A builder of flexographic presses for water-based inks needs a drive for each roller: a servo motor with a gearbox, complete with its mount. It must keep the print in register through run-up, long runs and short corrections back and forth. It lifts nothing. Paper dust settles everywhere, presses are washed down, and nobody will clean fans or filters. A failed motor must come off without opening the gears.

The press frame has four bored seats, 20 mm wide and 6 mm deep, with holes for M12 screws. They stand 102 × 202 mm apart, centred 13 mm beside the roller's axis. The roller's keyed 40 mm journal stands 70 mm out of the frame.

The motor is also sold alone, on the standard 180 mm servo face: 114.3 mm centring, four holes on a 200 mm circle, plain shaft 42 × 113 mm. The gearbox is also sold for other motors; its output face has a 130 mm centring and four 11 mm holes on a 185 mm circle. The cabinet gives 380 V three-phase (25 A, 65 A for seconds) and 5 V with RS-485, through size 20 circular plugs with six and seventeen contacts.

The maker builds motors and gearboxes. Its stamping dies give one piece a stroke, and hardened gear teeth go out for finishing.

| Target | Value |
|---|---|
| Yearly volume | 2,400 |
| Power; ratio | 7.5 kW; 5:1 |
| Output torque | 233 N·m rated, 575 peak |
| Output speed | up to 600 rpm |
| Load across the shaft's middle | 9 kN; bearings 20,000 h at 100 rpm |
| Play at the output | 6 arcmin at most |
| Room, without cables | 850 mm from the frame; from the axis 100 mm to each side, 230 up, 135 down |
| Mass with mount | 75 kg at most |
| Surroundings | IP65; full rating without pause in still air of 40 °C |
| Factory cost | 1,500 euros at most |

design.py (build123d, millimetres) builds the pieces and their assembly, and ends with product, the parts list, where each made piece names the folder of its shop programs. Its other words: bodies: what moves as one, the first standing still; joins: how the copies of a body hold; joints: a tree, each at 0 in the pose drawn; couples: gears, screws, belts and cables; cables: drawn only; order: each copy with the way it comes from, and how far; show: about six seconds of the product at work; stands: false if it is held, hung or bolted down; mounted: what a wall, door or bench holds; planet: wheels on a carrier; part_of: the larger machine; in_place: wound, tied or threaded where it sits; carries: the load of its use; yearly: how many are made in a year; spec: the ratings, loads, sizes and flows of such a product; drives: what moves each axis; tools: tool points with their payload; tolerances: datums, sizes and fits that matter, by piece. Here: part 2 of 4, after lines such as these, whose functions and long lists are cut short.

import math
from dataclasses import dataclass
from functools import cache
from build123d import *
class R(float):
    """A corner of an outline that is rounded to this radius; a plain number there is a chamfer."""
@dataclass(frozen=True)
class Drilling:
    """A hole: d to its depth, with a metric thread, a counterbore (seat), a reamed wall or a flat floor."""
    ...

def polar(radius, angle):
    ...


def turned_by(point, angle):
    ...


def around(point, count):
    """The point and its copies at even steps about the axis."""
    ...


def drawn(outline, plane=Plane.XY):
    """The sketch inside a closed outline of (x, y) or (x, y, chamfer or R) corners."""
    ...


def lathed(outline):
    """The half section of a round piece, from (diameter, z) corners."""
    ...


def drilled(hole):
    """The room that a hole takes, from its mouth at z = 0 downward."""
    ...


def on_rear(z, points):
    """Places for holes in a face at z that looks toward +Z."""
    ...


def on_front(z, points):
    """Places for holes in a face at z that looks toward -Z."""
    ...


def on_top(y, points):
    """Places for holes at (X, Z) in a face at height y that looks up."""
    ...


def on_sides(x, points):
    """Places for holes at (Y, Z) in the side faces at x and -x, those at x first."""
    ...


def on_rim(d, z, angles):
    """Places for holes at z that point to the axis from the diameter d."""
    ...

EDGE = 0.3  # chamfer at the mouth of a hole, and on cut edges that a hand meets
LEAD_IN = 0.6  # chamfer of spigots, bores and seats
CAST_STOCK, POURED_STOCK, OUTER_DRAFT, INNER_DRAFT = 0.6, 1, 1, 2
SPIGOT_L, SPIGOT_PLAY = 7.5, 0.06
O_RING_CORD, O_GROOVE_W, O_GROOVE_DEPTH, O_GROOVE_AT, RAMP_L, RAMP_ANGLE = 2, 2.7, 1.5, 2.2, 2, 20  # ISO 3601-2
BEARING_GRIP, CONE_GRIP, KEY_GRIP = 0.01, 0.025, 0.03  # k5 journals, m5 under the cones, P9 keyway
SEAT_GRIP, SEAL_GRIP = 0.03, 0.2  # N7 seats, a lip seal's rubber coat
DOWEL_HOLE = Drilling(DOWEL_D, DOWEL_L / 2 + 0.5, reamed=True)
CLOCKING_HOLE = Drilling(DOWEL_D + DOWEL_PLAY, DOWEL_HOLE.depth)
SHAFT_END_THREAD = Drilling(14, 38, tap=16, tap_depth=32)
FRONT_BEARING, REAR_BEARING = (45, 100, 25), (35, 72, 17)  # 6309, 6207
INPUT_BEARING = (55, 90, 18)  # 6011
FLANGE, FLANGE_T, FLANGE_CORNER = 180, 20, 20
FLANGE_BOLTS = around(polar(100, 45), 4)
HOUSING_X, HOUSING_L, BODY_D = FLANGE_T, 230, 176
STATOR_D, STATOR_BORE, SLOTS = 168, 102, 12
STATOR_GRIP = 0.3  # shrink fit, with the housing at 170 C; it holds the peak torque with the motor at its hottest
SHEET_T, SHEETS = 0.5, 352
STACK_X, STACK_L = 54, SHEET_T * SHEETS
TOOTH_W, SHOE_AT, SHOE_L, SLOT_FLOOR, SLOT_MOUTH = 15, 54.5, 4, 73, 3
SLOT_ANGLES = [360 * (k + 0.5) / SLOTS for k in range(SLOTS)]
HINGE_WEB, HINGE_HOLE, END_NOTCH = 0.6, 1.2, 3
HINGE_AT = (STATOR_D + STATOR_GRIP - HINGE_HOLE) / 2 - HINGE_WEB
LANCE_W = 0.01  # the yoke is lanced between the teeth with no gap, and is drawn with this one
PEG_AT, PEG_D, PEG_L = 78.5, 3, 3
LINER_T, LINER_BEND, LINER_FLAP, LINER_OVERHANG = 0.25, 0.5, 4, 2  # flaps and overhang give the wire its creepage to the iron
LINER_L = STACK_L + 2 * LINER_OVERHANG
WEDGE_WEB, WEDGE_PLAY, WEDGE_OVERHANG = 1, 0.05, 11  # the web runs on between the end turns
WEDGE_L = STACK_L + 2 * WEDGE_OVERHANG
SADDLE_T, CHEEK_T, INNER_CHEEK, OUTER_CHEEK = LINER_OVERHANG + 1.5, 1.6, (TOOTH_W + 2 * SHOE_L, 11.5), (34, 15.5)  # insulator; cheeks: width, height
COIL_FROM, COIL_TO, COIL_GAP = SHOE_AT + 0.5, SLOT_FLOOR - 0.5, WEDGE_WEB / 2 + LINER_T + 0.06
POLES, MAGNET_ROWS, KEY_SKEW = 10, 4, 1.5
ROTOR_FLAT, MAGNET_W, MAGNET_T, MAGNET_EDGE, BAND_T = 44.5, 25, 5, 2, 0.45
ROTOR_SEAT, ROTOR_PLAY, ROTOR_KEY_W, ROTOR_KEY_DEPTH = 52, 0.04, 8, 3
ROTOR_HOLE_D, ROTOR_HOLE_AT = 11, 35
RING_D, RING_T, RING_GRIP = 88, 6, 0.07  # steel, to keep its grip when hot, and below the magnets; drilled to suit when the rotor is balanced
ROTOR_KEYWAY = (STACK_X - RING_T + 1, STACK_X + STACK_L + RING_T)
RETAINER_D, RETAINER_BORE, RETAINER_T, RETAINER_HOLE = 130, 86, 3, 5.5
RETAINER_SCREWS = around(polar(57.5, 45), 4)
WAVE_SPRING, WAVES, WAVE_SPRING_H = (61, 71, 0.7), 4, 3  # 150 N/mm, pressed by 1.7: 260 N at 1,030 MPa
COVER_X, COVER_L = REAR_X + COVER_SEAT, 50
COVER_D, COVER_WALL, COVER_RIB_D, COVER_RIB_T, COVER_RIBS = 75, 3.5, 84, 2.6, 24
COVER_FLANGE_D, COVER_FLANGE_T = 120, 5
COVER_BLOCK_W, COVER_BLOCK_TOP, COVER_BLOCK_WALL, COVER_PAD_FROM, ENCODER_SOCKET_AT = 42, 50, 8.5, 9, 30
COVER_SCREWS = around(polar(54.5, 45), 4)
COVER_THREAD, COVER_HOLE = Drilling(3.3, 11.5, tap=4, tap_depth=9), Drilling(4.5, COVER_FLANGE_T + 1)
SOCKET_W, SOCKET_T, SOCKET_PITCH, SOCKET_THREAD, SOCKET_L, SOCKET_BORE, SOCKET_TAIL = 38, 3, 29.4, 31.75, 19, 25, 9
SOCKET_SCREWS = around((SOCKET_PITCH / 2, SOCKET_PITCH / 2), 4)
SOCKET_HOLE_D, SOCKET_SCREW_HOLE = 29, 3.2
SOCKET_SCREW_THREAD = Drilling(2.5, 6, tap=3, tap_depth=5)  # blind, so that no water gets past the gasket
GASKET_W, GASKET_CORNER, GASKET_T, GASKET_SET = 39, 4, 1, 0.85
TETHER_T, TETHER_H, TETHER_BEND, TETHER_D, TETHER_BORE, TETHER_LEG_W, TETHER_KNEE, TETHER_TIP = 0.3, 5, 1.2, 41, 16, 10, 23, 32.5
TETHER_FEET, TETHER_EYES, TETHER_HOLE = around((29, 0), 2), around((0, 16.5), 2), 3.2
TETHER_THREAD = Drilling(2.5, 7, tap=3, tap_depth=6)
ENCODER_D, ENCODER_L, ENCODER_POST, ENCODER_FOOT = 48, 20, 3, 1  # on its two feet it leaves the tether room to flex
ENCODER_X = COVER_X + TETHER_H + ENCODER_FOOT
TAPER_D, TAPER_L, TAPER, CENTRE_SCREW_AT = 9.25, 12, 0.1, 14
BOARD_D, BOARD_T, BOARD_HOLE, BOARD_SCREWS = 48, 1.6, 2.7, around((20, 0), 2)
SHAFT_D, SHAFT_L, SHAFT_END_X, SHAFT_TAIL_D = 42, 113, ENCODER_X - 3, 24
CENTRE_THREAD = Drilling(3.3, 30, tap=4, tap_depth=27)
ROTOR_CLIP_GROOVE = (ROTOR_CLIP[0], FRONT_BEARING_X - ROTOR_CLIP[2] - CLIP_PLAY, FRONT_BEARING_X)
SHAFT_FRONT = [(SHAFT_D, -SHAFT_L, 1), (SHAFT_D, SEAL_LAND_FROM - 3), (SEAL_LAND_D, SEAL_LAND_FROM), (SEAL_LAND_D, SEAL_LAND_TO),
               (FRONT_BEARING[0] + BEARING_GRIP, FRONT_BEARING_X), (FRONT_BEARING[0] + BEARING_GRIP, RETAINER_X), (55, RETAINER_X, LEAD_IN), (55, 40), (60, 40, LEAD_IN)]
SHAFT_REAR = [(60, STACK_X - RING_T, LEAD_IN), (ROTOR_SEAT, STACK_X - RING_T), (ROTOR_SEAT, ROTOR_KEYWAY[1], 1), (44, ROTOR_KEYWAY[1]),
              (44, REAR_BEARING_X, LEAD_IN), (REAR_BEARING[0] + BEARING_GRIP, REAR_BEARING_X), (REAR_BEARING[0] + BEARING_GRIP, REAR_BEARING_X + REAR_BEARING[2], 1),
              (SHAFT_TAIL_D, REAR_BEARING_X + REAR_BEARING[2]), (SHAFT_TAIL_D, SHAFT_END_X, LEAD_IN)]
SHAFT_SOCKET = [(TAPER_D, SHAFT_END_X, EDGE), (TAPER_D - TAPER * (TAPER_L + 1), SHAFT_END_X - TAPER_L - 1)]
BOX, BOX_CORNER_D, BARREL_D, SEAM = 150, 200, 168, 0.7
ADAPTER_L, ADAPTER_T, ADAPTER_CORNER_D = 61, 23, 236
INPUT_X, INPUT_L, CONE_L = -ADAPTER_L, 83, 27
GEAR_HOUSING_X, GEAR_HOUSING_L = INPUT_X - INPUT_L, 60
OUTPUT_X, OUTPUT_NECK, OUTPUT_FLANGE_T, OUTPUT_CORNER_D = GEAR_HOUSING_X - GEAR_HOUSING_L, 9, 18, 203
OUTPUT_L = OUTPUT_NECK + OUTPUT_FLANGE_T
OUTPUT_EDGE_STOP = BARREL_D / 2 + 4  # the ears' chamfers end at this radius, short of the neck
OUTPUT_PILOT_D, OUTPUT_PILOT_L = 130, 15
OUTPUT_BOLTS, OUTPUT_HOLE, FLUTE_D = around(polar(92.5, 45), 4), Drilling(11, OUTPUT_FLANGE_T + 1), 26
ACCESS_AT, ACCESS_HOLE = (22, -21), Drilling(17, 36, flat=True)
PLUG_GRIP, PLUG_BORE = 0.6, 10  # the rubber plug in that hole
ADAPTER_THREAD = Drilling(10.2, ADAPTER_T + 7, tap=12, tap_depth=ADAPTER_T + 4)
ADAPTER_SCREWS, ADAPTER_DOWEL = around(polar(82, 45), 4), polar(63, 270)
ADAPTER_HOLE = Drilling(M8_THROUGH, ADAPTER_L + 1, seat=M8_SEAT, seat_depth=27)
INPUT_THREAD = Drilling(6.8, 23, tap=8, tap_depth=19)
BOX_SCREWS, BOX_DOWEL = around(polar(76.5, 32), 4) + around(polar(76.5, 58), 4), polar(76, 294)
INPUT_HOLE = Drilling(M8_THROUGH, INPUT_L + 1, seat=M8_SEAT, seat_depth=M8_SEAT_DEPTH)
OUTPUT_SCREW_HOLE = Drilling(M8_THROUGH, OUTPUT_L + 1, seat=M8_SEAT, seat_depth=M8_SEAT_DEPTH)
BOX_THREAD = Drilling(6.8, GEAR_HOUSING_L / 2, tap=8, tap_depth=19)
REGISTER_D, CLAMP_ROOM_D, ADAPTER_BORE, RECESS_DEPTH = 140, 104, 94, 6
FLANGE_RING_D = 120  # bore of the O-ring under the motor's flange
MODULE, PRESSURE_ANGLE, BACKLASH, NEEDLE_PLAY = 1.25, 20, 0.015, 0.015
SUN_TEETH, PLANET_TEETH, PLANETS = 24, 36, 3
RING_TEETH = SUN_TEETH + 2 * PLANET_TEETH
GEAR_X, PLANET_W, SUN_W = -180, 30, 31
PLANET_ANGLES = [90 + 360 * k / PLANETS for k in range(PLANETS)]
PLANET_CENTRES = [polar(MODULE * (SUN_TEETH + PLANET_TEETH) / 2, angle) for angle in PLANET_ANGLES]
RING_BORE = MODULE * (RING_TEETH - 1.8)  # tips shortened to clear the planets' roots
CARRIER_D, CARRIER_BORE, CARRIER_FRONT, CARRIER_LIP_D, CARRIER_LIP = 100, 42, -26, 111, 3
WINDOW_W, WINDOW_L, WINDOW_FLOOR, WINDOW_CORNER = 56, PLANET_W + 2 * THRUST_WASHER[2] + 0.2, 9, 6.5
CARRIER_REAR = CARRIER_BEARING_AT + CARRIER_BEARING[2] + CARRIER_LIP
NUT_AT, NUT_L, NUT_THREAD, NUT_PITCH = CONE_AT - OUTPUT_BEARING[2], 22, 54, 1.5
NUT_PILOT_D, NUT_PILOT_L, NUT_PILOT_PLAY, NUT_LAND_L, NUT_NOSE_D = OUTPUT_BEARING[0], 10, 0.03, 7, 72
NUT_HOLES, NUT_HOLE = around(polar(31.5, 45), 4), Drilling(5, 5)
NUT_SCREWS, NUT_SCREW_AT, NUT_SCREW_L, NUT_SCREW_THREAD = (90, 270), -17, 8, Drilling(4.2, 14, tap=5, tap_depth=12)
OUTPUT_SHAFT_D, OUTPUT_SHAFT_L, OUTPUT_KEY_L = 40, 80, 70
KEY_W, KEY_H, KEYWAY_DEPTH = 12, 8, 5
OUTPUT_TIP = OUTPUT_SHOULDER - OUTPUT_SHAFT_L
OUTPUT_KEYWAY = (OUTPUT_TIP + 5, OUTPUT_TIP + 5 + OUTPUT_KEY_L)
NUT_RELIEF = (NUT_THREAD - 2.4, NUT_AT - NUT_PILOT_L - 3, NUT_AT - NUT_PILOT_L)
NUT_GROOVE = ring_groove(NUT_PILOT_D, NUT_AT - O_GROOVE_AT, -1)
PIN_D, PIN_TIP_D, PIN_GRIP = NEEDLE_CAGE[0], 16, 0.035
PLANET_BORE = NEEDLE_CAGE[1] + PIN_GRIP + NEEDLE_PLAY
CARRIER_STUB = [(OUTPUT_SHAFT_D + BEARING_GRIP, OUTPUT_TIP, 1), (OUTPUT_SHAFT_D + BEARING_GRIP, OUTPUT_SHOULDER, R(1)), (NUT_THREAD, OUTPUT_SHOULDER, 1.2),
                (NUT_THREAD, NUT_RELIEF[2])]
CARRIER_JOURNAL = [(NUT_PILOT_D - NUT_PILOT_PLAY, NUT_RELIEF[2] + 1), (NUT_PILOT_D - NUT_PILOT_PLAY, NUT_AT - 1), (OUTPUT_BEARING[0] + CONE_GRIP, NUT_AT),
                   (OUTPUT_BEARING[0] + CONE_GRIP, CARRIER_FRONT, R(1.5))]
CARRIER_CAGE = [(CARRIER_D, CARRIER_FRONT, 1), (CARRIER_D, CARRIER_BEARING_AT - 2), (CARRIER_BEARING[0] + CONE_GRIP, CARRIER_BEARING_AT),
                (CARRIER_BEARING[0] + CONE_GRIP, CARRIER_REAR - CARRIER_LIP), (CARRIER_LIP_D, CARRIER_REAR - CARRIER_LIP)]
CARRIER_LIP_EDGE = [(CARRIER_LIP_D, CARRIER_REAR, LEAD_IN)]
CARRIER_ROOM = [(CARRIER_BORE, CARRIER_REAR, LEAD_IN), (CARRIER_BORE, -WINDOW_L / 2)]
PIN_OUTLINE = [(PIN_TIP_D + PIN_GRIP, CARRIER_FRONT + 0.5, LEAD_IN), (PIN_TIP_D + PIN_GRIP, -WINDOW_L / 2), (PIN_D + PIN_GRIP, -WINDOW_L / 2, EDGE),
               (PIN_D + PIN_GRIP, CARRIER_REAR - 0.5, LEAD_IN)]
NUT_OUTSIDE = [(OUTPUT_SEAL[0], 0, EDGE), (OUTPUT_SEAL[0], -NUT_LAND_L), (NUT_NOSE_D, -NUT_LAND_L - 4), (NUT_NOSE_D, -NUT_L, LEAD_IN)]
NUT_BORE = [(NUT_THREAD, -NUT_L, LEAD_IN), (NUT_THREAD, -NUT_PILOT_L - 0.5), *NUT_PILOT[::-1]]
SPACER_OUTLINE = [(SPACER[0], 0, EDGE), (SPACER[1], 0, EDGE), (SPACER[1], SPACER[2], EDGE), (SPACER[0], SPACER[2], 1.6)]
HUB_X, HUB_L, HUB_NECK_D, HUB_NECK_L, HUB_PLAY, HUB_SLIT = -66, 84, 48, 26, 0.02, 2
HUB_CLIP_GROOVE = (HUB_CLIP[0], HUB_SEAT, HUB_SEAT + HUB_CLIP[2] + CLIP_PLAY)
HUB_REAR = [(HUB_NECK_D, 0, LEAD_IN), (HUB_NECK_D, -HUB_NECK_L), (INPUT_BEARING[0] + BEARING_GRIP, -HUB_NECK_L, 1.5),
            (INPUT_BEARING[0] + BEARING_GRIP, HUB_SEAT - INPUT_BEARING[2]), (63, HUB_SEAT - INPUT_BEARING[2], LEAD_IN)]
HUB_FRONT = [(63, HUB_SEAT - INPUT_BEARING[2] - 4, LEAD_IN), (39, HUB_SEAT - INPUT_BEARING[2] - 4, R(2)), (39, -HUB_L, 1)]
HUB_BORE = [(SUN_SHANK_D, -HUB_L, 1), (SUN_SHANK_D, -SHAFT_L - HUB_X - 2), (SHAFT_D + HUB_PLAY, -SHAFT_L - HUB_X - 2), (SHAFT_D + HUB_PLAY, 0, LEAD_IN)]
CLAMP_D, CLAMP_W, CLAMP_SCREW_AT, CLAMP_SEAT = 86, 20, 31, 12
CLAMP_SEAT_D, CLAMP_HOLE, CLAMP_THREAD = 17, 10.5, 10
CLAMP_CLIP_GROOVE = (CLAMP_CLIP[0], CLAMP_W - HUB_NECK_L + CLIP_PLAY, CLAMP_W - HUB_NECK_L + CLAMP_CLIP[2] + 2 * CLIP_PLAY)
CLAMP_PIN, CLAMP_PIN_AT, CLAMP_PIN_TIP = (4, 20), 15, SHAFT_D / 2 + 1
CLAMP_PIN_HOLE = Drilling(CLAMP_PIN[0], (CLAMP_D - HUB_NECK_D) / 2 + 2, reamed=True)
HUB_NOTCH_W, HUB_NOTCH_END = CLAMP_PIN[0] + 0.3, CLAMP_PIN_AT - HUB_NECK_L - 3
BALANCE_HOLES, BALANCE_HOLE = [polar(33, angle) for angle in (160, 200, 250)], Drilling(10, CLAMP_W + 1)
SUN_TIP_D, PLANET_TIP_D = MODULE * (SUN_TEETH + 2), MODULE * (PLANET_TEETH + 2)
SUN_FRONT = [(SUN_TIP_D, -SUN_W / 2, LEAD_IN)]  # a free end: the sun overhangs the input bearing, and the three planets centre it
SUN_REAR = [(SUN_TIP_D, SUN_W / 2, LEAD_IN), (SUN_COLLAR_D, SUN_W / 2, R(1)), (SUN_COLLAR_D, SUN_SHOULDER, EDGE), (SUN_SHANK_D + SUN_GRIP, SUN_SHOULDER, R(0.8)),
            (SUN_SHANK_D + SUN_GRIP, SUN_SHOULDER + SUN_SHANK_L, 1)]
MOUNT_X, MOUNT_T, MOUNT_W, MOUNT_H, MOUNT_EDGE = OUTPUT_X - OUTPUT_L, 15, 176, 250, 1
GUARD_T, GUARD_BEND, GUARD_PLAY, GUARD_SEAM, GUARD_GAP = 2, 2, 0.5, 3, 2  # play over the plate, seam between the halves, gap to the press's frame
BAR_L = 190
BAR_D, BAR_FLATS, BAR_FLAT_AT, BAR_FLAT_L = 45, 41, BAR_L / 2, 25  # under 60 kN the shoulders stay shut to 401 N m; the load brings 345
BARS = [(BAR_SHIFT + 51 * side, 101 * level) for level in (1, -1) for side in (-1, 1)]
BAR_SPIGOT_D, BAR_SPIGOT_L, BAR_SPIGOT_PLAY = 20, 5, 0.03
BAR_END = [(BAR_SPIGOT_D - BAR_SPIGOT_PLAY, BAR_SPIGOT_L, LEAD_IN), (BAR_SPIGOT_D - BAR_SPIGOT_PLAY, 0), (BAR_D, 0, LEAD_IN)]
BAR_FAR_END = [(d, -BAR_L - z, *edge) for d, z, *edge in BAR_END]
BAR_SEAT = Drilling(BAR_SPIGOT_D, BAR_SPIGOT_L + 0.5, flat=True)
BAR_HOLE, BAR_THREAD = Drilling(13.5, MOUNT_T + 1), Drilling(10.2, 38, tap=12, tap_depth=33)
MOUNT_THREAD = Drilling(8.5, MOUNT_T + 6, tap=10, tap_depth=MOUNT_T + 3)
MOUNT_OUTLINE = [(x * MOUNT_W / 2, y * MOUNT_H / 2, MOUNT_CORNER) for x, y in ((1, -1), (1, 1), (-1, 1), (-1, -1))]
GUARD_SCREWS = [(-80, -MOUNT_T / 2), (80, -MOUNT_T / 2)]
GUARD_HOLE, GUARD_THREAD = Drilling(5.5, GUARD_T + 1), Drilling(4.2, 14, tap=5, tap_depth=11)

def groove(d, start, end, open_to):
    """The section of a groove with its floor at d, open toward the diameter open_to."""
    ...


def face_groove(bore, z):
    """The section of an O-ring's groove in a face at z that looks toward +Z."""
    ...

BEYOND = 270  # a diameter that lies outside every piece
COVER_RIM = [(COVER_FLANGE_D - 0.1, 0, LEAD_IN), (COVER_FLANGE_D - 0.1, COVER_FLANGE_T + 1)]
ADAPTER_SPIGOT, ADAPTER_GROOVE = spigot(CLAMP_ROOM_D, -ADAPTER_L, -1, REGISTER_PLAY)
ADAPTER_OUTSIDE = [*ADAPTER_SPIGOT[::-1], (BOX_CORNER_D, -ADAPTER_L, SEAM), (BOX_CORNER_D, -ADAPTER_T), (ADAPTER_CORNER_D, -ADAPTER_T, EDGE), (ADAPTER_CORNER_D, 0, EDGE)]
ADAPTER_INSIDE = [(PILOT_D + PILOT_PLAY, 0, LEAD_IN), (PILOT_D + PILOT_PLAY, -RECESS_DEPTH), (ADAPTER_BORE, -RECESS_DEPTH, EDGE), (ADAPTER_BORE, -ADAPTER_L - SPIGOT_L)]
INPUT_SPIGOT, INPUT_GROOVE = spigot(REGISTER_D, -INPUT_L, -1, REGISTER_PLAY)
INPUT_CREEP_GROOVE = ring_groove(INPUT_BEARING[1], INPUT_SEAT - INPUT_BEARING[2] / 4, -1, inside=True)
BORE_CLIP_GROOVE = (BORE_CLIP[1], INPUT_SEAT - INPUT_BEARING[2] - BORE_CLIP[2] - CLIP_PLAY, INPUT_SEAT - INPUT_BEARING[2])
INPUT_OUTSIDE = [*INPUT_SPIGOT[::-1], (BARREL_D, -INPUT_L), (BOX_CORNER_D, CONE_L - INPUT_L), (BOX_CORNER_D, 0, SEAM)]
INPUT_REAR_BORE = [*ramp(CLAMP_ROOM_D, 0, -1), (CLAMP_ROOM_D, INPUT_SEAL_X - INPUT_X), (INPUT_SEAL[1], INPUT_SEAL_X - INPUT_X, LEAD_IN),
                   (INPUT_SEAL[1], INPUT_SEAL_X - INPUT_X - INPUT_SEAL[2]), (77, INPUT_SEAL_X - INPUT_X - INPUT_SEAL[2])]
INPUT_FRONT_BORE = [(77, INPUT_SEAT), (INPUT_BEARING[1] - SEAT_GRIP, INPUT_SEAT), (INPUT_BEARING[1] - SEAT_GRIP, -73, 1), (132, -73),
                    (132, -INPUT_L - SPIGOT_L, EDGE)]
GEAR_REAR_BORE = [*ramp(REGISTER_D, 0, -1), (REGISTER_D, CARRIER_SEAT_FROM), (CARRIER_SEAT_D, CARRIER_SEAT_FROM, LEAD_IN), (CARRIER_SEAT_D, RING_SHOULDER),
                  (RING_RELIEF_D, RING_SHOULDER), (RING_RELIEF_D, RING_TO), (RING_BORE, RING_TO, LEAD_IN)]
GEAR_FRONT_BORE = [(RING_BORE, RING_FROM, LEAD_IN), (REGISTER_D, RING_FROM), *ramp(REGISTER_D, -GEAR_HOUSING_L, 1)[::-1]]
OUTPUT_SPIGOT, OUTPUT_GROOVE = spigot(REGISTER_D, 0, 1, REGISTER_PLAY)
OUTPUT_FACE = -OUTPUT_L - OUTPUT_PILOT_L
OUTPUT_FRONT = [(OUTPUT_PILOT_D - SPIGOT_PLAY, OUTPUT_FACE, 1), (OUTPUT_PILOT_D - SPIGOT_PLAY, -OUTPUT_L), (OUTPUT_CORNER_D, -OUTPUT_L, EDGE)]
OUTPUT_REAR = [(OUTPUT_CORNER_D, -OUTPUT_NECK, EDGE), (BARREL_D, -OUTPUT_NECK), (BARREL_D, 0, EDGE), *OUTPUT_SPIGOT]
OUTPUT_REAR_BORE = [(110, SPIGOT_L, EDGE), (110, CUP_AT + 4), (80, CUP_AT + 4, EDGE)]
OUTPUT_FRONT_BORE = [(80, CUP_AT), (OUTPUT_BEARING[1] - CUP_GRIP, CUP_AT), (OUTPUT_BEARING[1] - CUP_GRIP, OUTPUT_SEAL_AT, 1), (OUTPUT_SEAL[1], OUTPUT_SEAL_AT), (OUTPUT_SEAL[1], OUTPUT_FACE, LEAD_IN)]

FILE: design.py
@cache
def encoder_cover_casting():
    s = CAST_STOCK
    with BuildPart() as casting:
        revolve(lathed([(0, -s), (COVER_FLANGE_D + 2 * s, -s), (COVER_FLANGE_D + s, COVER_FLANGE_T), (COVER_D, COVER_FLANGE_T, R(1.5)),
                        (COVER_D - 1.6, COVER_L, R(3)), (0, COVER_L)]), Axis.Z)
        with BuildSketch(Plane.XY.offset(COVER_FLANGE_T - 1)):  # ribs all round, but for the block
            for k in range(COVER_RIBS):
                angle = 360 * (k + 0.5) / COVER_RIBS
                if abs(angle - 90) > 45:
                    with PolarLocations((COVER_D + COVER_RIB_D) / 4 - 2, 1, angle):
                        SlotOverall((COVER_RIB_D - COVER_D) / 2 + 5, COVER_RIB_T + 1)
        extrude(amount=COVER_L - COVER_FLANGE_T - 1, taper=OUTER_DRAFT)
        with BuildSketch(Plane.XY.offset(COVER_FLANGE_T - 1)):  # block of the encoder receptacle
            with Locations((0, COVER_BLOCK_TOP + 2 * s)):
                RectangleRounded(COVER_BLOCK_W + 1, COVER_BLOCK_TOP - 15, 2, align=(Align.CENTER, Align.MAX))
        extrude(amount=COVER_L - COVER_FLANGE_T + 1, taper=OUTER_DRAFT)
        with BuildSketch(Plane.XY.offset(-s)) as room:
            Circle(COVER_D / 2 - COVER_WALL)
            Rectangle(COVER_BLOCK_W - 2 * COVER_WALL, COVER_BLOCK_TOP - COVER_BLOCK_WALL + 1, align=(Align.CENTER, Align.MIN))
            fillet([v for v in room.vertices() if v.Y > 1], 3)
        extrude(amount=COVER_L - COVER_WALL + s, taper=1.5, mode=Mode.SUBTRACT)
    return casting.part


def make_encoder_cover():
    with BuildPart() as cover:
        add(encoder_cover_casting())
        revolve(lathed([(0, 0), *COVER_RIM, (COVER_RIM[1][0], COVER_L + 1), (0, COVER_L + 1)]), Axis.Z, mode=Mode.INTERSECT)
        chamfer(cover.edges().filter_by(GeomType.CIRCLE).group_by(SortBy.RADIUS)[-1].sort_by(Axis.Z)[-1], EDGE)
        with Locations((0, COVER_BLOCK_TOP, COVER_PAD_FROM)):
            Box(COVER_BLOCK_W + 4, 3, COVER_L, align=(Align.CENTER, Align.MIN, Align.MIN), mode=Mode.SUBTRACT)
        with Locations(Location((0, COVER_BLOCK_TOP, COVER_L - EDGE), (45, 0, 0))):  # chamfer at the end of the seat
            Box(COVER_BLOCK_W + 4, 3, 3, align=(Align.CENTER, Align.MIN, Align.CENTER), mode=Mode.SUBTRACT)
        with BuildSketch(Plane.XZ.offset(-COVER_BLOCK_TOP)):
            with Locations((0, ENCODER_SOCKET_AT)):
                Circle(SOCKET_HOLE_D / 2)
        extrude(amount=SOCKET_TAIL + 1, mode=Mode.SUBTRACT)
        with Locations(*on_top(COVER_BLOCK_TOP, [(x, ENCODER_SOCKET_AT + z) for x, z in SOCKET_SCREWS])):
            add(drilled(SOCKET_SCREW_THREAD), mode=Mode.SUBTRACT)
        with Locations(*on_front(0, COVER_SCREWS)):
            add(drilled(COVER_HOLE), mode=Mode.SUBTRACT)
    return cover.part


def make_receptacle_gasket():
    with BuildPart() as gasket:
        with BuildSketch():
            RectangleRounded(GASKET_W, GASKET_W, GASKET_CORNER)
            Circle(SOCKET_HOLE_D / 2, mode=Mode.SUBTRACT)
            with Locations(SOCKET_SCREWS):
                Circle(SOCKET_SCREW_HOLE / 2, mode=Mode.SUBTRACT)
        extrude(amount=GASKET_T)
    return gasket.part


# ---------------------------------------------------------------- stator and rotor

def beside_middle(x, off):
    """The point at this X that lies off the middle of the slot, toward the tooth on +X."""
    return x, x * math.tan(math.pi / SLOTS) - off / math.cos(math.pi / SLOTS)


def across_slot(point):
    """The same point on the next tooth's side of the slot."""
    return turned_by((point[0], -point[1]), 360 / SLOTS)


def slot_mouth(inset=0):
    """One side of a slot's mouth, set in by inset: from within the bore to its throat, and out to the lip of the shoe."""
    return [*[turned_by((at, inset - SLOT_MOUTH / 2), 180 / SLOTS) for at in (STATOR_BORE / 2 - 1, STATOR_BORE / 2 + 2.5)], (SHOE_AT, TOOTH_W / 2 + SHOE_L + inset)]


def slot_outline():
    """One slot with its mouth, which opens into the bore."""
    half = [*slot_mouth(), (SHOE_AT, TOOTH_W / 2, R(0.5)), (SLOT_FLOOR, TOOTH_W / 2, R(0.5))]
    return [*half, beside_middle(SLOT_FLOOR, 0), *[(*across_slot(p), *p[2:]) for p in half[::-1]]]


def make_stator_lamination():
    """Twelve teeth, parted through the yoke but for eleven hinges at the rim; at the twelfth joint, the chain's two ends, a notch parts the rim."""
    with BuildPart() as sheet:
        with BuildSketch():
            Circle((STATOR_D + STATOR_GRIP) / 2)
            Circle(STATOR_BORE / 2, mode=Mode.SUBTRACT)
            with PolarLocations(0, SLOTS):
                add(drawn(slot_outline()), mode=Mode.SUBTRACT)
            with PolarLocations(PEG_AT, SLOTS):
                Circle(PEG_D / 2, mode=Mode.SUBTRACT)
            with Locations([polar(HINGE_AT, angle) for angle in SLOT_ANGLES[:-1]]):
                Circle(HINGE_HOLE / 2, mode=Mode.SUBTRACT)
            with Locations(polar((STATOR_D + STATOR_GRIP) / 2, SLOT_ANGLES[-1])):
                Circle(END_NOTCH / 2, mode=Mode.SUBTRACT)
            with PolarLocations(HINGE_AT / 2, SLOTS, SLOT_ANGLES[0]):
                Rectangle(HINGE_AT, LANCE_W, mode=Mode.SUBTRACT)
        extrude(amount=SHEET_T)
    return sheet.part


def liner_side(depth):
    """The line of a slot liner's section that lies so deep under its outer face."""
    inset, bend = 0.01 + depth, R(LINER_BEND + LINER_T - depth)
    shoe, floor, flank, off = SHOE_AT + inset, SLOT_FLOOR - inset, TOOTH_W / 2 + inset, WEDGE_WEB / 2 + inset
    lean = off * math.sin(math.pi / SLOTS)
    return [beside_middle(SHOE_AT + LINER_FLAP + lean, off), (*beside_middle(shoe, off), bend), (shoe, flank, bend), (floor, flank, bend),
            (*beside_middle(floor, off), bend), beside_middle(SLOT_FLOOR - LINER_FLAP + lean, off)]


def make_slot_liner():
    """Lines one side of a tooth; its two flaps are laid over the coil when that is wound."""
    with BuildPart() as liner:
        extrude(drawn(liner_side(0) + liner_side(LINER_T)[::-1]), LINER_L, dir=(0, 0, 1))
    return liner.part


def wedge_outline():
    """A head that shuts the slot's mouth, on a web that parts the two coils down to the slot's floor."""
    half = [*slot_mouth(WEDGE_PLAY)[1:], beside_middle(SHOE_AT, WEDGE_WEB / 2), beside_middle(SLOT_FLOOR - WEDGE_PLAY, WEDGE_WEB / 2)]
    return [*half, *map(across_slot, half[::-1])]


def make_slot_wedge():
    with BuildPart() as wedge:
        extrude(drawn(wedge_outline()), WEDGE_L, dir=(0, 0, 1))
    return wedge.part


def make_tooth_insulator():
    """The end cap of a tooth: a saddle for the wire between two cheeks, with a foot that is pegged to the yoke."""
    with BuildPart() as insulator:
        extrude(drawn([(-TOOTH_W / 2, 0), (TOOTH_W / 2, 0), (TOOTH_W / 2 - 0.05, SADDLE_T, R(1.5)), (0.05 - TOOTH_W / 2, SADDLE_T, R(1.5))],
                      Plane.YZ.offset(SHOE_AT - CHEEK_T / 2)), PEG_AT + PEG_D - SHOE_AT + CHEEK_T / 2, dir=(1, 0, 0))
        for at, (width, height) in ((SHOE_AT - CHEEK_T / 2, INNER_CHEEK), (SLOT_FLOOR + CHEEK_T / 2, OUTER_CHEEK)):
            with BuildSketch():
                with Locations((at, 0)):
                    RectangleRounded(CHEEK_T, width, 0.5)
            extrude(amount=height, taper=0.6)
        with Locations((PEG_AT, 0)):
            Cone(PEG_D / 2 - 0.12, PEG_D / 2 - 0.04, PEG_L, align=(Align.CENTER, Align.CENTER, Align.MAX))
    return insulator.part


def make_coil():
    """33 turns of two 1.25 mm wires round one tooth, drawn as one bundle that fills its half of both slots"""
    core_w, core_l = TOOTH_W + 2 * LINER_T + 0.06, STACK_L + 2 * SADDLE_T + 0.02
    with BuildPart() as coil:
        for at in (COIL_FROM, COIL_TO):
            build = at * math.tan(math.pi / SLOTS) - COIL_GAP - core_w / 2
            with BuildSketch(Plane.YZ.offset(at)):
                RectangleRounded(core_w + 2 * build, core_l + 2 * build, build + 1.5)
        loft()
        with BuildSketch(Plane.YZ):
            RectangleRounded(core_w, core_l, 1.5)
        extrude(amount=SLOT_FLOOR, mode=Mode.SUBTRACT)
        chamfer([e for e in coil.edges() if e.bounding_box().size.X < 0.01], 0.4)
    return coil.part


def rotor_rim():
    """Ten flats for the magnets, with a low rib between each two."""
    side = MAGNET_W / 2 + 0.1
    pole = [(ROTOR_FLAT + 0.8, -side, R(0.3)), (ROTOR_FLAT, -side), (ROTOR_FLAT, side), (ROTOR_FLAT + 0.8, side, R(0.3))]
    return [(*turned_by(p, KEY_SKEW + 90 + 360 * k / POLES), *p[2:]) for k in range(POLES) for p in pole]


ROTOR_HOLES = around(polar(ROTOR_HOLE_AT, KEY_SKEW + 90), POLES)
ROTOR_TAB = (ROTOR_KEY_W - 0.1, ROTOR_SEAT / 2 - ROTOR_KEY_DEPTH + 0.2)  # width, and its tip above the axis


def make_rotor_lamination():
    with BuildPart() as sheet:
        with BuildSketch():
            add(drawn(rotor_rim()))
            Circle((ROTOR_SEAT + ROTOR_PLAY) / 2, mode=Mode.SUBTRACT)
            with Locations((0, ROTOR_TAB[1])):
                Rectangle(ROTOR_TAB[0], ROTOR_KEY_DEPTH + 1, align=(Align.CENTER, Align.MIN))
            with Locations(ROTOR_HOLES):
                Circle(ROTOR_HOLE_D / 2, mode=Mode.SUBTRACT)
        extrude(amount=SHEET_T)
    return sheet.part


def make_magnet():
    with BuildPart() as magnet:
        with BuildSketch():
            with BuildLine():
                edge = Polyline((ROTOR_FLAT + MAGNET_EDGE, -MAGNET_W / 2), (ROTOR_FLAT, -MAGNET_W / 2), (ROTOR_FLAT, MAGNET_W / 2), (ROTOR_FLAT + MAGNET_EDGE, MAGNET_W / 2))
                ThreePointArc(edge @ 1, (ROTOR_FLAT + MAGNET_T, 0), edge @ 0)
            make_face()
        extrude(amount=STACK_L / MAGNET_ROWS - 0.1)
    return magnet.part


def make_ring(bore, outside, width, edge=0):
    """A plain ring on z = 0, with its edges broken if it is pressed or pushed into place."""
    broken = (edge,) if edge else ()
    with BuildPart() as ring:
        revolve(lathed([(bore, 0, *broken), (outside, 0, *broken), (outside, width, *broken), (bore, width, *broken)]), Axis.Z)
    return ring.part


def make_balance_ring():
    return make_ring(ROTOR_SEAT - RING_GRIP, RING_D, RING_T, LEAD_IN)


def keyway(start, end, width, floor):
    """The sketch of a round-ended keyway on top of a shaft, at the height of its floor."""
    with BuildSketch(Plane.XZ.offset(-floor)) as sketch:
        with Locations((0, (start + end) / 2)):
            SlotOverall(end - start, width, rotation=90)
    return sketch.sketch


def make_motor_shaft():
    with BuildPart() as shaft:
        revolve(lathed([(0, -SHAFT_L), *SHAFT_FRONT, *SHAFT_REAR, *SHAFT_SOCKET, (0, SHAFT_SOCKET[-1][1])]), Axis.Z)
        revolve(groove(*ROTOR_CLIP_GROOVE, FRONT_BEARING[0] + 1), Axis.Z, mode=Mode.SUBTRACT)
        with Locations(*on_front(-SHAFT_L, [(0, 0)])):
            add(drilled(SHAFT_END_THREAD), mode=Mode.SUBTRACT)
        with Locations(*on_rear(SHAFT_END_X, [(0, 0)])):
            add(drilled(CENTRE_THREAD), mode=Mode.SUBTRACT)
        extrude(keyway(ROTOR_KEYWAY[0], ROTOR_KEYWAY[1] + ROTOR_KEY_W, ROTOR_KEY_W, ROTOR_SEAT / 2 - ROTOR_KEY_DEPTH), -KEY_H, mode=Mode.SUBTRACT)
    return shaft.part


def make_bearing_retainer():
    with BuildPart() as retainer:
        with BuildSketch():
            Circle(RETAINER_D / 2)
            Circle(RETAINER_BORE / 2, mode=Mode.SUBTRACT)
            with Locations(RETAINER_SCREWS):
                Circle(RETAINER_HOLE / 2, mode=Mode.SUBTRACT)
        extrude(amount=RETAINER_T)
    return retainer.part


# ---------------------------------------------------------------- encoder

def make_encoder_tether():
    """A ring under the encoder on two cranked legs: stiff against turning, soft along the axis."""
    inner, outer = R(TETHER_BEND), R(TETHER_BEND + TETHER_T)
    upper = [(TETHER_TIP, TETHER_T), (TETHER_KNEE, TETHER_T, inner), (TETHER_KNEE, TETHER_H, outer)]
    lower = [(TETHER_KNEE - TETHER_T, TETHER_H - TETHER_T, inner), (TETHER_KNEE - TETHER_T, 0, outer), (TETHER_TIP, 0)]
    other_leg = [(-x, *rest) for x, *rest in upper[::-1] + lower[::-1]]
    with BuildPart() as tether:
        extrude(drawn(upper + other_leg + lower, Plane.XZ), TETHER_LEG_W / 2, both=True)
        with BuildSketch(Plane.XY.offset(TETHER_H)):
            Circle(TETHER_D / 2)
        extrude(amount=-TETHER_T)
        with BuildSketch():
            Circle(TETHER_BORE / 2)
            with Locations(TETHER_FEET + TETHER_EYES):
                Circle(TETHER_HOLE / 2)
        extrude(amount=TETHER_H, mode=Mode.SUBTRACT)
    return tether.part


def make_encoder_board():
    with BuildPart() as board:
        with BuildSketch():
            Circle(BOARD_D / 2)
            with Locations(BOARD_SCREWS):
                Circle(BOARD_HOLE / 2, mode=Mode.SUBTRACT)
        extrude(amount=BOARD_T)
    return board.part


def make_encoder_body():
    with BuildPart() as body:
        add(make_ring(12.1, ENCODER_D, ENCODER_L, 0.5))
        with Locations(*on_rear(ENCODER_L, BOARD_SCREWS)):
            Cylinder(2.5, ENCODER_POST, align=(Align.CENTER, Align.CENTER, Align.MIN))
        with Locations(*on_rear(ENCODER_L + ENCODER_POST, BOARD_SCREWS)):
            add(drilled(Drilling(2.05, 8, tap=2.5, tap_depth=6)), mode=Mode.SUBTRACT)
        with Locations(*on_front(0, TETHER_EYES)):
            Cylinder(3, ENCODER_FOOT, align=(Align.CENTER, Align.CENTER, Align.MIN))
        with Locations(*on_front(-ENCODER_FOOT, TETHER_EYES)):
            add(drilled(TETHER_THREAD), mode=Mode.SUBTRACT)
    return body.part


def make_encoder_shaft():
    root = SHAFT_END_X - ENCODER_X
    with BuildPart() as shaft:
        revolve(lathed([(4.3, root - TAPER_L), (TAPER_D - TAPER * TAPER_L, root - TAPER_L), (TAPER_D, root), (TAPER_D, root + 1), (12, root + 1),
                        (12, ENCODER_L), (7.6, ENCODER_L), (7.6, CENTRE_SCREW_AT), (4.3, CENTRE_SCREW_AT)]), Axis.Z)
    return shaft.part

# ---------------------------------------------------------------- gearbox housings

def make_motor_adapter():
    with BuildPart() as adapter:
        with BuildSketch():
            Rectangle(FLANGE, FLANGE)
        extrude(amount=-ADAPTER_T)
        chamfer(adapter.edges().filter_by(Plane.XY), EDGE)
        with BuildSketch():
            Rectangle(BOX, BOX)
        extrude(amount=-ADAPTER_L)
        chamfer(adapter.edges().group_by(Axis.Z)[0], SEAM)
        Cylinder(CLAMP_ROOM_D / 2 + 1, ADAPTER_L + SPIGOT_L, align=(Align.CENTER, Align.CENTER, Align.MAX))
        revolve(lathed(ADAPTER_OUTSIDE + ADAPTER_INSIDE), Axis.Z, mode=Mode.INTERSECT)
        revolve(groove(*ADAPTER_GROOVE, CLAMP_ROOM_D + 1), Axis.Z, mode=Mode.SUBTRACT)
        revolve(face_groove(FLANGE_RING_D, 0), Axis.Z, mode=Mode.SUBTRACT)
        with Locations(*on_rear(0, FLANGE_BOLTS)):
            add(drilled(ADAPTER_THREAD), mode=Mode.SUBTRACT)
        with Locations(*on_rear(0, ADAPTER_SCREWS)):
            add(drilled(ADAPTER_HOLE), mode=Mode.SUBTRACT)
        with Locations(*on_front(-ADAPTER_L, [ADAPTER_DOWEL])):
            add(drilled(CLOCKING_HOLE), mode=Mode.SUBTRACT)
    return adapter.part


def make_input_housing():
    with BuildPart() as housing:
        with BuildSketch():
            Rectangle(BOX, BOX)
        extrude(amount=-INPUT_L - SPIGOT_L)
        chamfer(housing.edges().group_by(Axis.Z)[-1], SEAM)
        revolve(lathed(INPUT_OUTSIDE + INPUT_REAR_BORE + INPUT_FRONT_BORE), Axis.Z, mode=Mode.INTERSECT)
        revolve(groove(*INPUT_GROOVE, REGISTER_D + 1), Axis.Z, mode=Mode.SUBTRACT)
        for recess in (INPUT_CREEP_GROOVE, BORE_CLIP_GROOVE):
            revolve(groove(*recess, INPUT_BEARING[1] - 1), Axis.Z, mode=Mode.SUBTRACT)
        with Locations(*on_rear(0, BOX_SCREWS)):
            add(drilled(INPUT_HOLE), mode=Mode.SUBTRACT)
        with Locations(*on_rear(0, ADAPTER_SCREWS)):
            add(drilled(INPUT_THREAD), mode=Mode.SUBTRACT)
        with Locations(*on_rear(0, [ADAPTER_DOWEL]), *on_front(-INPUT_L, [BOX_DOWEL])):
            add(drilled(DOWEL_HOLE), mode=Mode.SUBTRACT)
        with Locations(*on_top(BOX / 2, [ACCESS_AT])):
            add(drilled(ACCESS_HOLE), mode=Mode.SUBTRACT)
    return housing.part


def fluted_section():
    """The barrel with four flats, and a flute in front of each mounting screw."""
    with BuildSketch() as section:
        Circle(BARREL_D / 2)
        Rectangle(BOX, BOX, mode=Mode.INTERSECT)
        with Locations(OUTPUT_BOLTS):
            Circle(FLUTE_D / 2, mode=Mode.SUBTRACT)
    return section.sketch


def flank(teeth, thickness, root, tip):
    """Points up one involute flank, from the radius root to tip, of a tooth on +X that is so thick at its pitch circle."""
    pitch = MODULE * teeth / 2
    base = pitch * math.cos(math.radians(PRESSURE_ANGLE))

    def involute(radius):
        angle = math.acos(min(base / radius, 1))
        return math.tan(angle) - angle

    start = max(root, base)
    radii = [root] * (root < base) + [start + share * (tip - start) for share in (0, 0.15, 0.38, 0.68, 1)]
    return [polar(r, -math.degrees(thickness / (2 * pitch) + involute(pitch) - involute(r))) for r in radii]


def toothed(teeth, rising, first=0):
    """The sketch of a wheel whose teeth have this flank; the first tooth points to the angle first."""
    falling = [(x, -y) for x, y in rising]
    with BuildLine() as tooth:
        for side in (rising, falling):
            ThreePointArc(side[-5:-2])
            ThreePointArc(side[-3:])
            if len(side) > 5:
                Line(side[:2])
        RadiusArc(rising[-1], falling[-1], -math.hypot(*rising[-1]))
        RadiusArc(falling[0], turned_by(rising[0], 360 / teeth), -math.hypot(*rising[0]))
    with BuildSketch() as wheel:
        make_face([edge.rotate(Axis.Z, first + 360 * k / teeth) for k in range(teeth) for edge in tooth.edges()])
    return wheel.sketch


def spur_teeth(teeth):
    """A hobbed wheel; its tips are left to the turned blank."""
    return toothed(teeth, flank(teeth, math.pi * MODULE / 2 - BACKLASH, MODULE * (teeth / 2 - 1.25), MODULE * (teeth / 2 + 1.05)))


RING_GAP = flank(RING_TEETH, math.pi * MODULE / 2 + BACKLASH, RING_BORE / 2 - 0.2, MODULE * (RING_TEETH / 2 + 1.25))


def make_gear_housing():
    with BuildPart() as housing:
        extrude(fluted_section(), GEAR_HOUSING_L, dir=(0, 0, -1))
        revolve(lathed([(BEYOND, -GEAR_HOUSING_L), (BEYOND, 0), *GEAR_REAR_BORE, *GEAR_FRONT_BORE]), Axis.Z, mode=Mode.INTERSECT)
        extrude(toothed(RING_TEETH, RING_GAP, 180 / RING_TEETH), GEAR_HOUSING_L, dir=(0, 0, -1), mode=Mode.SUBTRACT)  # ring gear
        with Locations(*on_rear(0, BOX_SCREWS), *on_front(-GEAR_HOUSING_L, BOX_SCREWS)):
            add(drilled(BOX_THREAD), mode=Mode.SUBTRACT)
        with Locations(*on_rear(0, [BOX_DOWEL]), *on_front(-GEAR_HOUSING_L, [BOX_DOWEL])):
            add(drilled(CLOCKING_HOLE), mode=Mode.SUBTRACT)
    return housing.part


def make_output_housing():
    with BuildPart() as housing:
        with BuildSketch(Plane.XY.offset(-OUTPUT_NECK)):
            Rectangle(BOX, BOX)
        extrude(amount=-OUTPUT_FLANGE_T)
        chamfer(housing.edges().filter_by(Plane.XY), EDGE)
        with BuildSketch(Plane.XY.offset(-OUTPUT_NECK)):
            Circle(OUTPUT_EDGE_STOP)
            Rectangle(BOX, BOX, mode=Mode.INTERSECT)
        extrude(amount=-EDGE)
        Cylinder(OUTPUT_PILOT_D / 2 + 1, -OUTPUT_FACE, align=(Align.CENTER, Align.CENTER, Align.MAX))
        with BuildSketch(Plane.XY.offset(-OUTPUT_NECK)):
            add(fluted_section())
        extrude(amount=OUTPUT_NECK + SPIGOT_L)
        revolve(lathed(OUTPUT_FRONT + OUTPUT_REAR + OUTPUT_REAR_BORE + OUTPUT_FRONT_BORE), Axis.Z, mode=Mode.INTERSECT)
        revolve(groove(*OUTPUT_GROOVE, REGISTER_D + 1), Axis.Z, mode=Mode.SUBTRACT)
        with Locations(*on_front(-OUTPUT_L, OUTPUT_BOLTS)):
            add(drilled(OUTPUT_HOLE), mode=Mode.SUBTRACT)
        with Locations(*on_front(-OUTPUT_L, BOX_SCREWS)):
            add(drilled(OUTPUT_SCREW_HOLE), mode=Mode.SUBTRACT)
        with Locations(*on_rear(0, [BOX_DOWEL])):
            add(drilled(DOWEL_HOLE), mode=Mode.SUBTRACT)
    return housing.part


# ---------------------------------------------------------------- gear train

def make_input_hub():
    with BuildPart() as hub:
        revolve(lathed(HUB_REAR + HUB_FRONT + HUB_BORE), Axis.Z)
        revolve(groove(*HUB_CLIP_GROOVE, INPUT_BEARING[0] + 1), Axis.Z, mode=Mode.SUBTRACT)
        Box(HUB_NECK_D + 2, HUB_SLIT, HUB_NECK_L - 1, align=(Align.CENTER, Align.CENTER, Align.MAX), mode=Mode.SUBTRACT)
        revolve(groove(*CLAMP_CLIP_GROOVE, HUB_NECK_D + 1), Axis.Z, mode=Mode.SUBTRACT)
        with BuildSketch(Plane.YZ):  # notch for the clamp ring's pin
            SlotOverall(-2 * HUB_NOTCH_END, HUB_NOTCH_W, rotation=90)
        extrude(amount=-HUB_NECK_D, mode=Mode.SUBTRACT)
    return hub.part


def make_clamp_ring():
    """Slit on +X, where its screw draws it shut; the holes opposite balance the slit and the screw's seat."""
    screw_axis = Plane.XZ.shift_origin((CLAMP_SCREW_AT, 0, CLAMP_W / 2))
    with BuildPart() as ring:
        add(make_ring(HUB_NECK_D + HUB_PLAY, CLAMP_D, CLAMP_W, LEAD_IN))
        Box(CLAMP_D, HUB_SLIT, 2 * CLAMP_W + 2, align=(Align.MIN, Align.CENTER, Align.CENTER), mode=Mode.SUBTRACT)
        for d, length in ((CLAMP_THREAD, CLAMP_D / 2), (CLAMP_HOLE, -CLAMP_D / 2)):
            with BuildSketch(screw_axis):
                Circle(d / 2)
            extrude(amount=length, mode=Mode.SUBTRACT)
        with BuildSketch(screw_axis.offset(-CLAMP_SEAT)):
            with Locations((CLAMP_SEAT_D / 2, 0)):
                SlotCenterToCenter(CLAMP_SEAT_D, CLAMP_SEAT_D)
        extrude(amount=-CLAMP_D / 2, mode=Mode.SUBTRACT)
        with Locations(*on_rear(CLAMP_W, BALANCE_HOLES)):
            add(drilled(BALANCE_HOLE), mode=Mode.SUBTRACT)
        with Locations(*on_rim(CLAMP_D, CLAMP_PIN_AT, [180])):
            add(drilled(CLAMP_PIN_HOLE), mode=Mode.SUBTRACT)
    return ring.part


def make_sun_gear():
    with BuildPart() as sun:
        revolve(lathed([(0, SUN_FRONT[0][1]), *SUN_FRONT, *SUN_REAR, (0, SUN_REAR[-1][1])]), Axis.Z)
        with BuildSketch():
            Circle(SUN_TIP_D)
            add(spur_teeth(SUN_TEETH), mode=Mode.SUBTRACT)
        extrude(amount=SUN_W / 2 + 1, both=True, mode=Mode.SUBTRACT)
    return sun.part


def make_planet_gear():
    with BuildPart() as planet:
        with Locations((0, 0, -PLANET_W / 2)):
            add(make_ring(PLANET_BORE, PLANET_TIP_D, PLANET_W, LEAD_IN))
        extrude(spur_teeth(PLANET_TEETH), PLANET_W, both=True, mode=Mode.INTERSECT)
    return planet.part


def make_planet_pin():
    with BuildPart() as pin:
        revolve(lathed([(0, PIN_OUTLINE[0][1]), *PIN_OUTLINE, (0, PIN_OUTLINE[-1][1])]), Axis.Z)
    return pin.part


def make_carrier():
    with BuildPart() as carrier:
        revolve(lathed([(0, OUTPUT_TIP), *CARRIER_STUB, *CARRIER_JOURNAL, *CARRIER_CAGE, *CARRIER_LIP_EDGE, *CARRIER_ROOM, (0, CARRIER_ROOM[-1][1])]), Axis.Z)
        for recess in (NUT_RELIEF, NUT_GROOVE):
            revolve(groove(*recess, NUT_THREAD + 2), Axis.Z, mode=Mode.SUBTRACT)
        for angle in PLANET_ANGLES:
            with BuildSketch(Plane.YZ.rotated((0, 0, angle)).offset(WINDOW_FLOOR)):
                RectangleRounded(WINDOW_W, WINDOW_L, WINDOW_CORNER)
            extrude(amount=CARRIER_D / 2, mode=Mode.SUBTRACT)
        with Locations(*on_rear(CARRIER_REAR, PLANET_CENTRES)):
            add(drilled(Drilling(PIN_D, CARRIER_REAR)), mode=Mode.SUBTRACT)
        with BuildSketch():
            with Locations(PLANET_CENTRES):
                Circle(PIN_TIP_D / 2)
        extrude(amount=CARRIER_FRONT - 1, mode=Mode.SUBTRACT)
        with Locations(*on_front(OUTPUT_TIP, [(0, 0)])):
            add(drilled(SHAFT_END_THREAD), mode=Mode.SUBTRACT)
        extrude(keyway(*OUTPUT_KEYWAY, KEY_W - KEY_GRIP, OUTPUT_SHAFT_D / 2 - KEYWAY_DEPTH), -KEY_H, mode=Mode.SUBTRACT)
    return carrier.part


def make_bearing_spacer():
    """Its length sets the main bearings' preload."""
    with BuildPart() as spacer:
        revolve(lathed(SPACER_OUTLINE), Axis.Z)
    return spacer.part


def make_preload_nut():
    """Clamps the cone on the spacer, and is locked by two set screws. It is centred on the shaft's pilot, and the output seal runs on its hardened land."""
    with BuildPart() as nut:
        revolve(lathed(NUT_OUTSIDE + NUT_BORE), Axis.Z)
        with Locations(*on_front(-NUT_L, NUT_HOLES)):
            add(drilled(NUT_HOLE), mode=Mode.SUBTRACT)
        with Locations(*on_rim(NUT_NOSE_D, NUT_SCREW_AT, NUT_SCREWS)):
            add(drilled(NUT_SCREW_THREAD), mode=Mode.SUBTRACT)
    return nut.part


# ---------------------------------------------------------------- mount

def make_mounting_plate():
    with BuildPart() as plate:
        extrude(drawn(MOUNT_OUTLINE), MOUNT_T, dir=(0, 0, -1))
        chamfer(plate.edges().group_by(Axis.Z)[-1], MOUNT_EDGE)
        chamfer(plate.edges().group_by(Axis.Z)[0], EDGE)
        revolve(lathed([(BEYOND + MOUNT_W, 0), (OUTPUT_PILOT_D, 0, LEAD_IN), (OUTPUT_PILOT_D, -MOUNT_T, EDGE), (BEYOND + MOUNT_W, -MOUNT_T)]), Axis.Z, mode=Mode.INTERSECT)
        with Locations(*on_rear(0, OUTPUT_BOLTS)):
            add(drilled(MOUNT_THREAD), mode=Mode.SUBTRACT)
        with Locations(*on_rear(0, BARS)):
            add(drilled(BAR_HOLE), mode=Mode.SUBTRACT)
        with Locations(*on_front(-MOUNT_T, BARS)):
            add(drilled(BAR_SEAT), mode=Mode.SUBTRACT)
        with Locations(*on_sides(MOUNT_W / 2, GUARD_SCREWS)):
            add(drilled(GUARD_THREAD), mode=Mode.SUBTRACT)
    return plate.part


def make_stand_off():
    with BuildPart() as bar:
        revolve(lathed([(0, BAR_SPIGOT_L), *BAR_END, *BAR_FAR_END[::-1], (0, -BAR_L - BAR_SPIGOT_L)]), Axis.Z)
        with Locations(*[(0, side * (BAR_FLATS + BAR_D) / 2, -BAR_FLAT_AT) for side in (1, -1)]):
            Box(BAR_D, BAR_D, BAR_FLAT_L, mode=Mode.SUBTRACT)
        with Locations(*on_rear(BAR_SPIGOT_L, [(0, 0)]), *on_front(-BAR_L - BAR_SPIGOT_L, [(0, 0)])):
            add(drilled(BAR_THREAD), mode=Mode.SUBTRACT)
    return bar.part


def make_coupling_guard():
    """One of two halves that enclose the coupling from the plate to the press's frame; water drains through the seam below."""
    seam, side, top = GUARD_SEAM / 2, MOUNT_W / 2, MOUNT_H / 2 + GUARD_PLAY
    inner, outer = R(GUARD_BEND), R(GUARD_BEND + GUARD_T)
    inside = [(seam, -top), (side, -top, inner), (side, top, inner), (seam, top)]
    outside = [(seam, top + GUARD_T), (side + GUARD_T, top + GUARD_T, outer), (side + GUARD_T, -top - GUARD_T, outer), (seam, -top - GUARD_T)]
    with BuildPart() as guard:
        extrude(drawn(inside + outside), MOUNT_T + BAR_L - GUARD_GAP, dir=(0, 0, -1))
        with Locations(*on_sides(side + GUARD_T, GUARD_SCREWS)[:2]):
            add(drilled(GUARD_HOLE), mode=Mode.SUBTRACT)
    return guard.part


# ---------------------------------------------------------------- bought parts

def make_cap_screw(d, length):
    """ISO 4762."""
    head, key = {3: (5.5, 2.5), 4: (7, 3), 8: (13, 6), 10: (16, 8), 12: (18, 10)}[d]
    with BuildPart() as screw:
        revolve(lathed([(0, -length), (d, -length, min(0.12 * d, 0.6)), (d, 0), (head, 0), (head, d, 0.09 * d), (0, d)]), Axis.Z)
        with BuildSketch(Plane.XY.offset(d)):
            RegularPolygon(key / 2, 6, major_radius=False)
        extrude(amount=-0.55 * d, mode=Mode.SUBTRACT)
    return screw.part


def make_pan_screw(d, length):
    """ISO 7045, with a cross recess."""
    head, height = {2.5: (5, 2.1), 3: (5.6, 2.4), 5: (9.5, 3.7)}[d]
    with BuildPart() as screw:
        revolve(lathed([(0, -length), (d, -length, 0.12 * d), (d, 0), (head, 0), (head, height, R(0.55 * height)), (0, height)]), Axis.Z)
        with BuildSketch(Plane.XY.offset(height)):
            with PolarLocations(0, 2, angular_range=180):
                Rectangle(0.5 * head, 0.12 * head)
        extrude(amount=-0.6 * height, mode=Mode.SUBTRACT)
    return screw.part


def make_set_screw(d, length):
    """ISO 4026, with a flat point."""
    with BuildPart() as screw:
        revolve(lathed([(0, -length), (d, -length, 0.1 * d), (d, 0), (0, 0)]), Axis.Z)
        with BuildSketch():
            RegularPolygon(d / 4, 6, major_radius=False)
        extrude(amount=-0.6 * d, mode=Mode.SUBTRACT)
    return screw.part


def make_dowel(d, length):
    with BuildPart() as dowel:
        revolve(lathed([(0, 0), (d, 0, 0.1 * d), (d, length, 0.1 * d), (0, length)]), Axis.Z)
    return dowel.part


def make_split_ring(bore, outside, width, gap):
    """A spring washer pressed flat, or a circlip."""
    with BuildPart() as ring:
        add(make_ring(bore, outside, width))
        Box(gap, outside, 3 * width, align=(Align.CENTER, Align.MAX, Align.CENTER), mode=Mode.SUBTRACT)
    return ring.part


def make_o_ring(bore):
    """As fitted: one that lies on a spigot is stretched to its groove's floor."""
    with BuildPart() as ring:
        Torus((bore + O_RING_CORD) / 2, O_RING_CORD / 2)
    return ring.part


def make_lip_seal(bore, outside, width):
    """Its closed back stands on z = 0, and its lip points to +Z, toward the grease."""
    with BuildPart() as seal:
        revolve(lathed([(bore + 1.5, 0), (outside + SEAL_GRIP, 0, LEAD_IN), (outside + SEAL_GRIP, width, LEAD_IN), (outside - 4, width), (outside - 4, 2),
                        (bore + 4.5, 2), (bore + 4.5, width - 1), (bore + 1.5, width - 1), (bore - 0.4, width - 2.2), (bore + 1.5, width - 4)]), Axis.Z)
    return seal.part


def make_ball_bearing(bore, outside, width, balls):
    """The inner ring, and the outer ring with its balls; without a number, their row is drawn as one band"""
    middle, ball = (bore + outside) / 2, min(0.3 * (outside - bore), 0.66 * width)
    with BuildPart() as inner:
        add(make_ring(bore, middle - 0.6 * ball, width, min(LEAD_IN, 0.04 * width)))
        with Locations((0, 0, width / 2)):
            Torus(middle / 2, ball / 2 + 0.02, mode=Mode.SUBTRACT)
    with BuildPart() as outer:
        add(make_ring(middle + 0.6 * ball, outside, width, min(LEAD_IN, 0.04 * width)))
        with Locations((0, 0, width / 2)):
            if balls:
                with PolarLocations(middle / 2, balls, 90):
                    Sphere(ball / 2)
            else:
                Torus(middle / 2, ball / 2 - 0.05)
    return inner.part, outer.part


def make_taper_bearing(bore, outside, width, cup_w, small, large):
    """The cone, its back toward -Z, whose rollers are drawn as one band, and the cup, its back on z = 0"""
    nose, rib, start = bore + 0.4 * (small - bore), (bore + large) / 2 + 1, 2
    with BuildPart() as cone:
        revolve(lathed([(bore, 0, LEAD_IN), (nose, 0), (nose, -start), (small + (large - small) * start / cup_w - 0.06, -start), (large - 0.06, -cup_w), (rib, -cup_w - 2),
                        (rib, -width, EDGE), (bore, -width, LEAD_IN)]), Axis.Z)
    with BuildPart() as cup:
        revolve(lathed([(small, 0), (outside, 0, LEAD_IN), (outside, -cup_w, EDGE), (large, -cup_w)]), Axis.Z)
    return cone.part, cup.part


def make_wave_spring():
    """A closed ring, drawn 0.2 into the bearing that it presses."""
    *diameters, thickness = WAVE_SPRING
    rise = (WAVE_SPRING_H - thickness + 0.2) / 2
    with BuildPart() as spring:
        rims = [Edge.make_spline([Vector(*polar(d / 2, angle), rise * (1 + math.cos(math.radians(WAVES * angle))) - 0.2) for angle in range(0, 360, 9)], periodic=True)
                for d in diameters]
        add(Solid.extrude(Face.make_surface_from_curves(*rims), (0, 0, thickness)))
    return spring.part


def make_output_key():
    with BuildPart() as key:
        extrude(keyway(*OUTPUT_KEYWAY, KEY_W, OUTPUT_SHAFT_D / 2 - KEYWAY_DEPTH), -KEY_H)
    return key.part


def make_access_plug():
    with BuildPart() as plug:
        d, shank = ACCESS_HOLE.d, ACCESS_HOLE.d + PLUG_GRIP
        revolve(lathed([(0, 0.8), (d / 2, 0.8), (d + 1, 0.3), (d + 1, 0), (shank, 0), (shank, -8, LEAD_IN), (PLUG_BORE, -8), (PLUG_BORE, -0.6), (0, -0.6)]), Axis.Z)
    return plug.part


def make_label(length, width, thickness):
    """A blank foil that lies on top of the round body."""
    with BuildPart() as label:
        with Locations((0, 0, -length / 2)):
            add(make_ring(BODY_D, BODY_D + 2 * thickness, length))
        with BuildSketch(Plane.XZ):
            RectangleRounded(width, length, 2)
        extrude(amount=-FLANGE, mode=Mode.INTERSECT)
    return label.part


def make_ring_terminal():
    with BuildPart() as terminal:
        with BuildSketch():
            Circle(4.75)
            Rectangle(10, 5, align=(Align.MIN, Align.CENTER))
            Circle(2.65, mode=Mode.SUBTRACT)
        extrude(amount=0.8)
        with Locations((10, 0, 0)):
            Box(4, 5, 4, align=(Align.MAX, Align.CENTER, Align.MIN))
    return terminal.part


def make_receptacle(pins):
    """Box-mount receptacle, its flange on z = 0; the pins end below in solder cups."""
    with BuildPart() as receptacle:
        with BuildSketch():
            RectangleRounded(SOCKET_W, SOCKET_W, 4)
            with Locations(SOCKET_SCREWS):
                Circle(SOCKET_SCREW_HOLE / 2, mode=Mode.SUBTRACT)
        extrude(amount=SOCKET_T)
        revolve(lathed([(0, -SOCKET_TAIL), (SOCKET_HOLE_D - 1, -SOCKET_TAIL, LEAD_IN), (SOCKET_HOLE_D - 1, 1), (SOCKET_THREAD, 1), (SOCKET_THREAD, SOCKET_L, LEAD_IN),
                        (SOCKET_BORE, SOCKET_L), (SOCKET_BORE, 5), (0, 5)]), Axis.Z)
        with BuildSketch(Plane.XY.offset(-SOCKET_TAIL - 3)):
            for *place, d in pins.values():
                with Locations(tuple(place)):
                    Circle(d / 2)
        extrude(amount=SOCKET_TAIL + SOCKET_L - 2)
    return receptacle.part
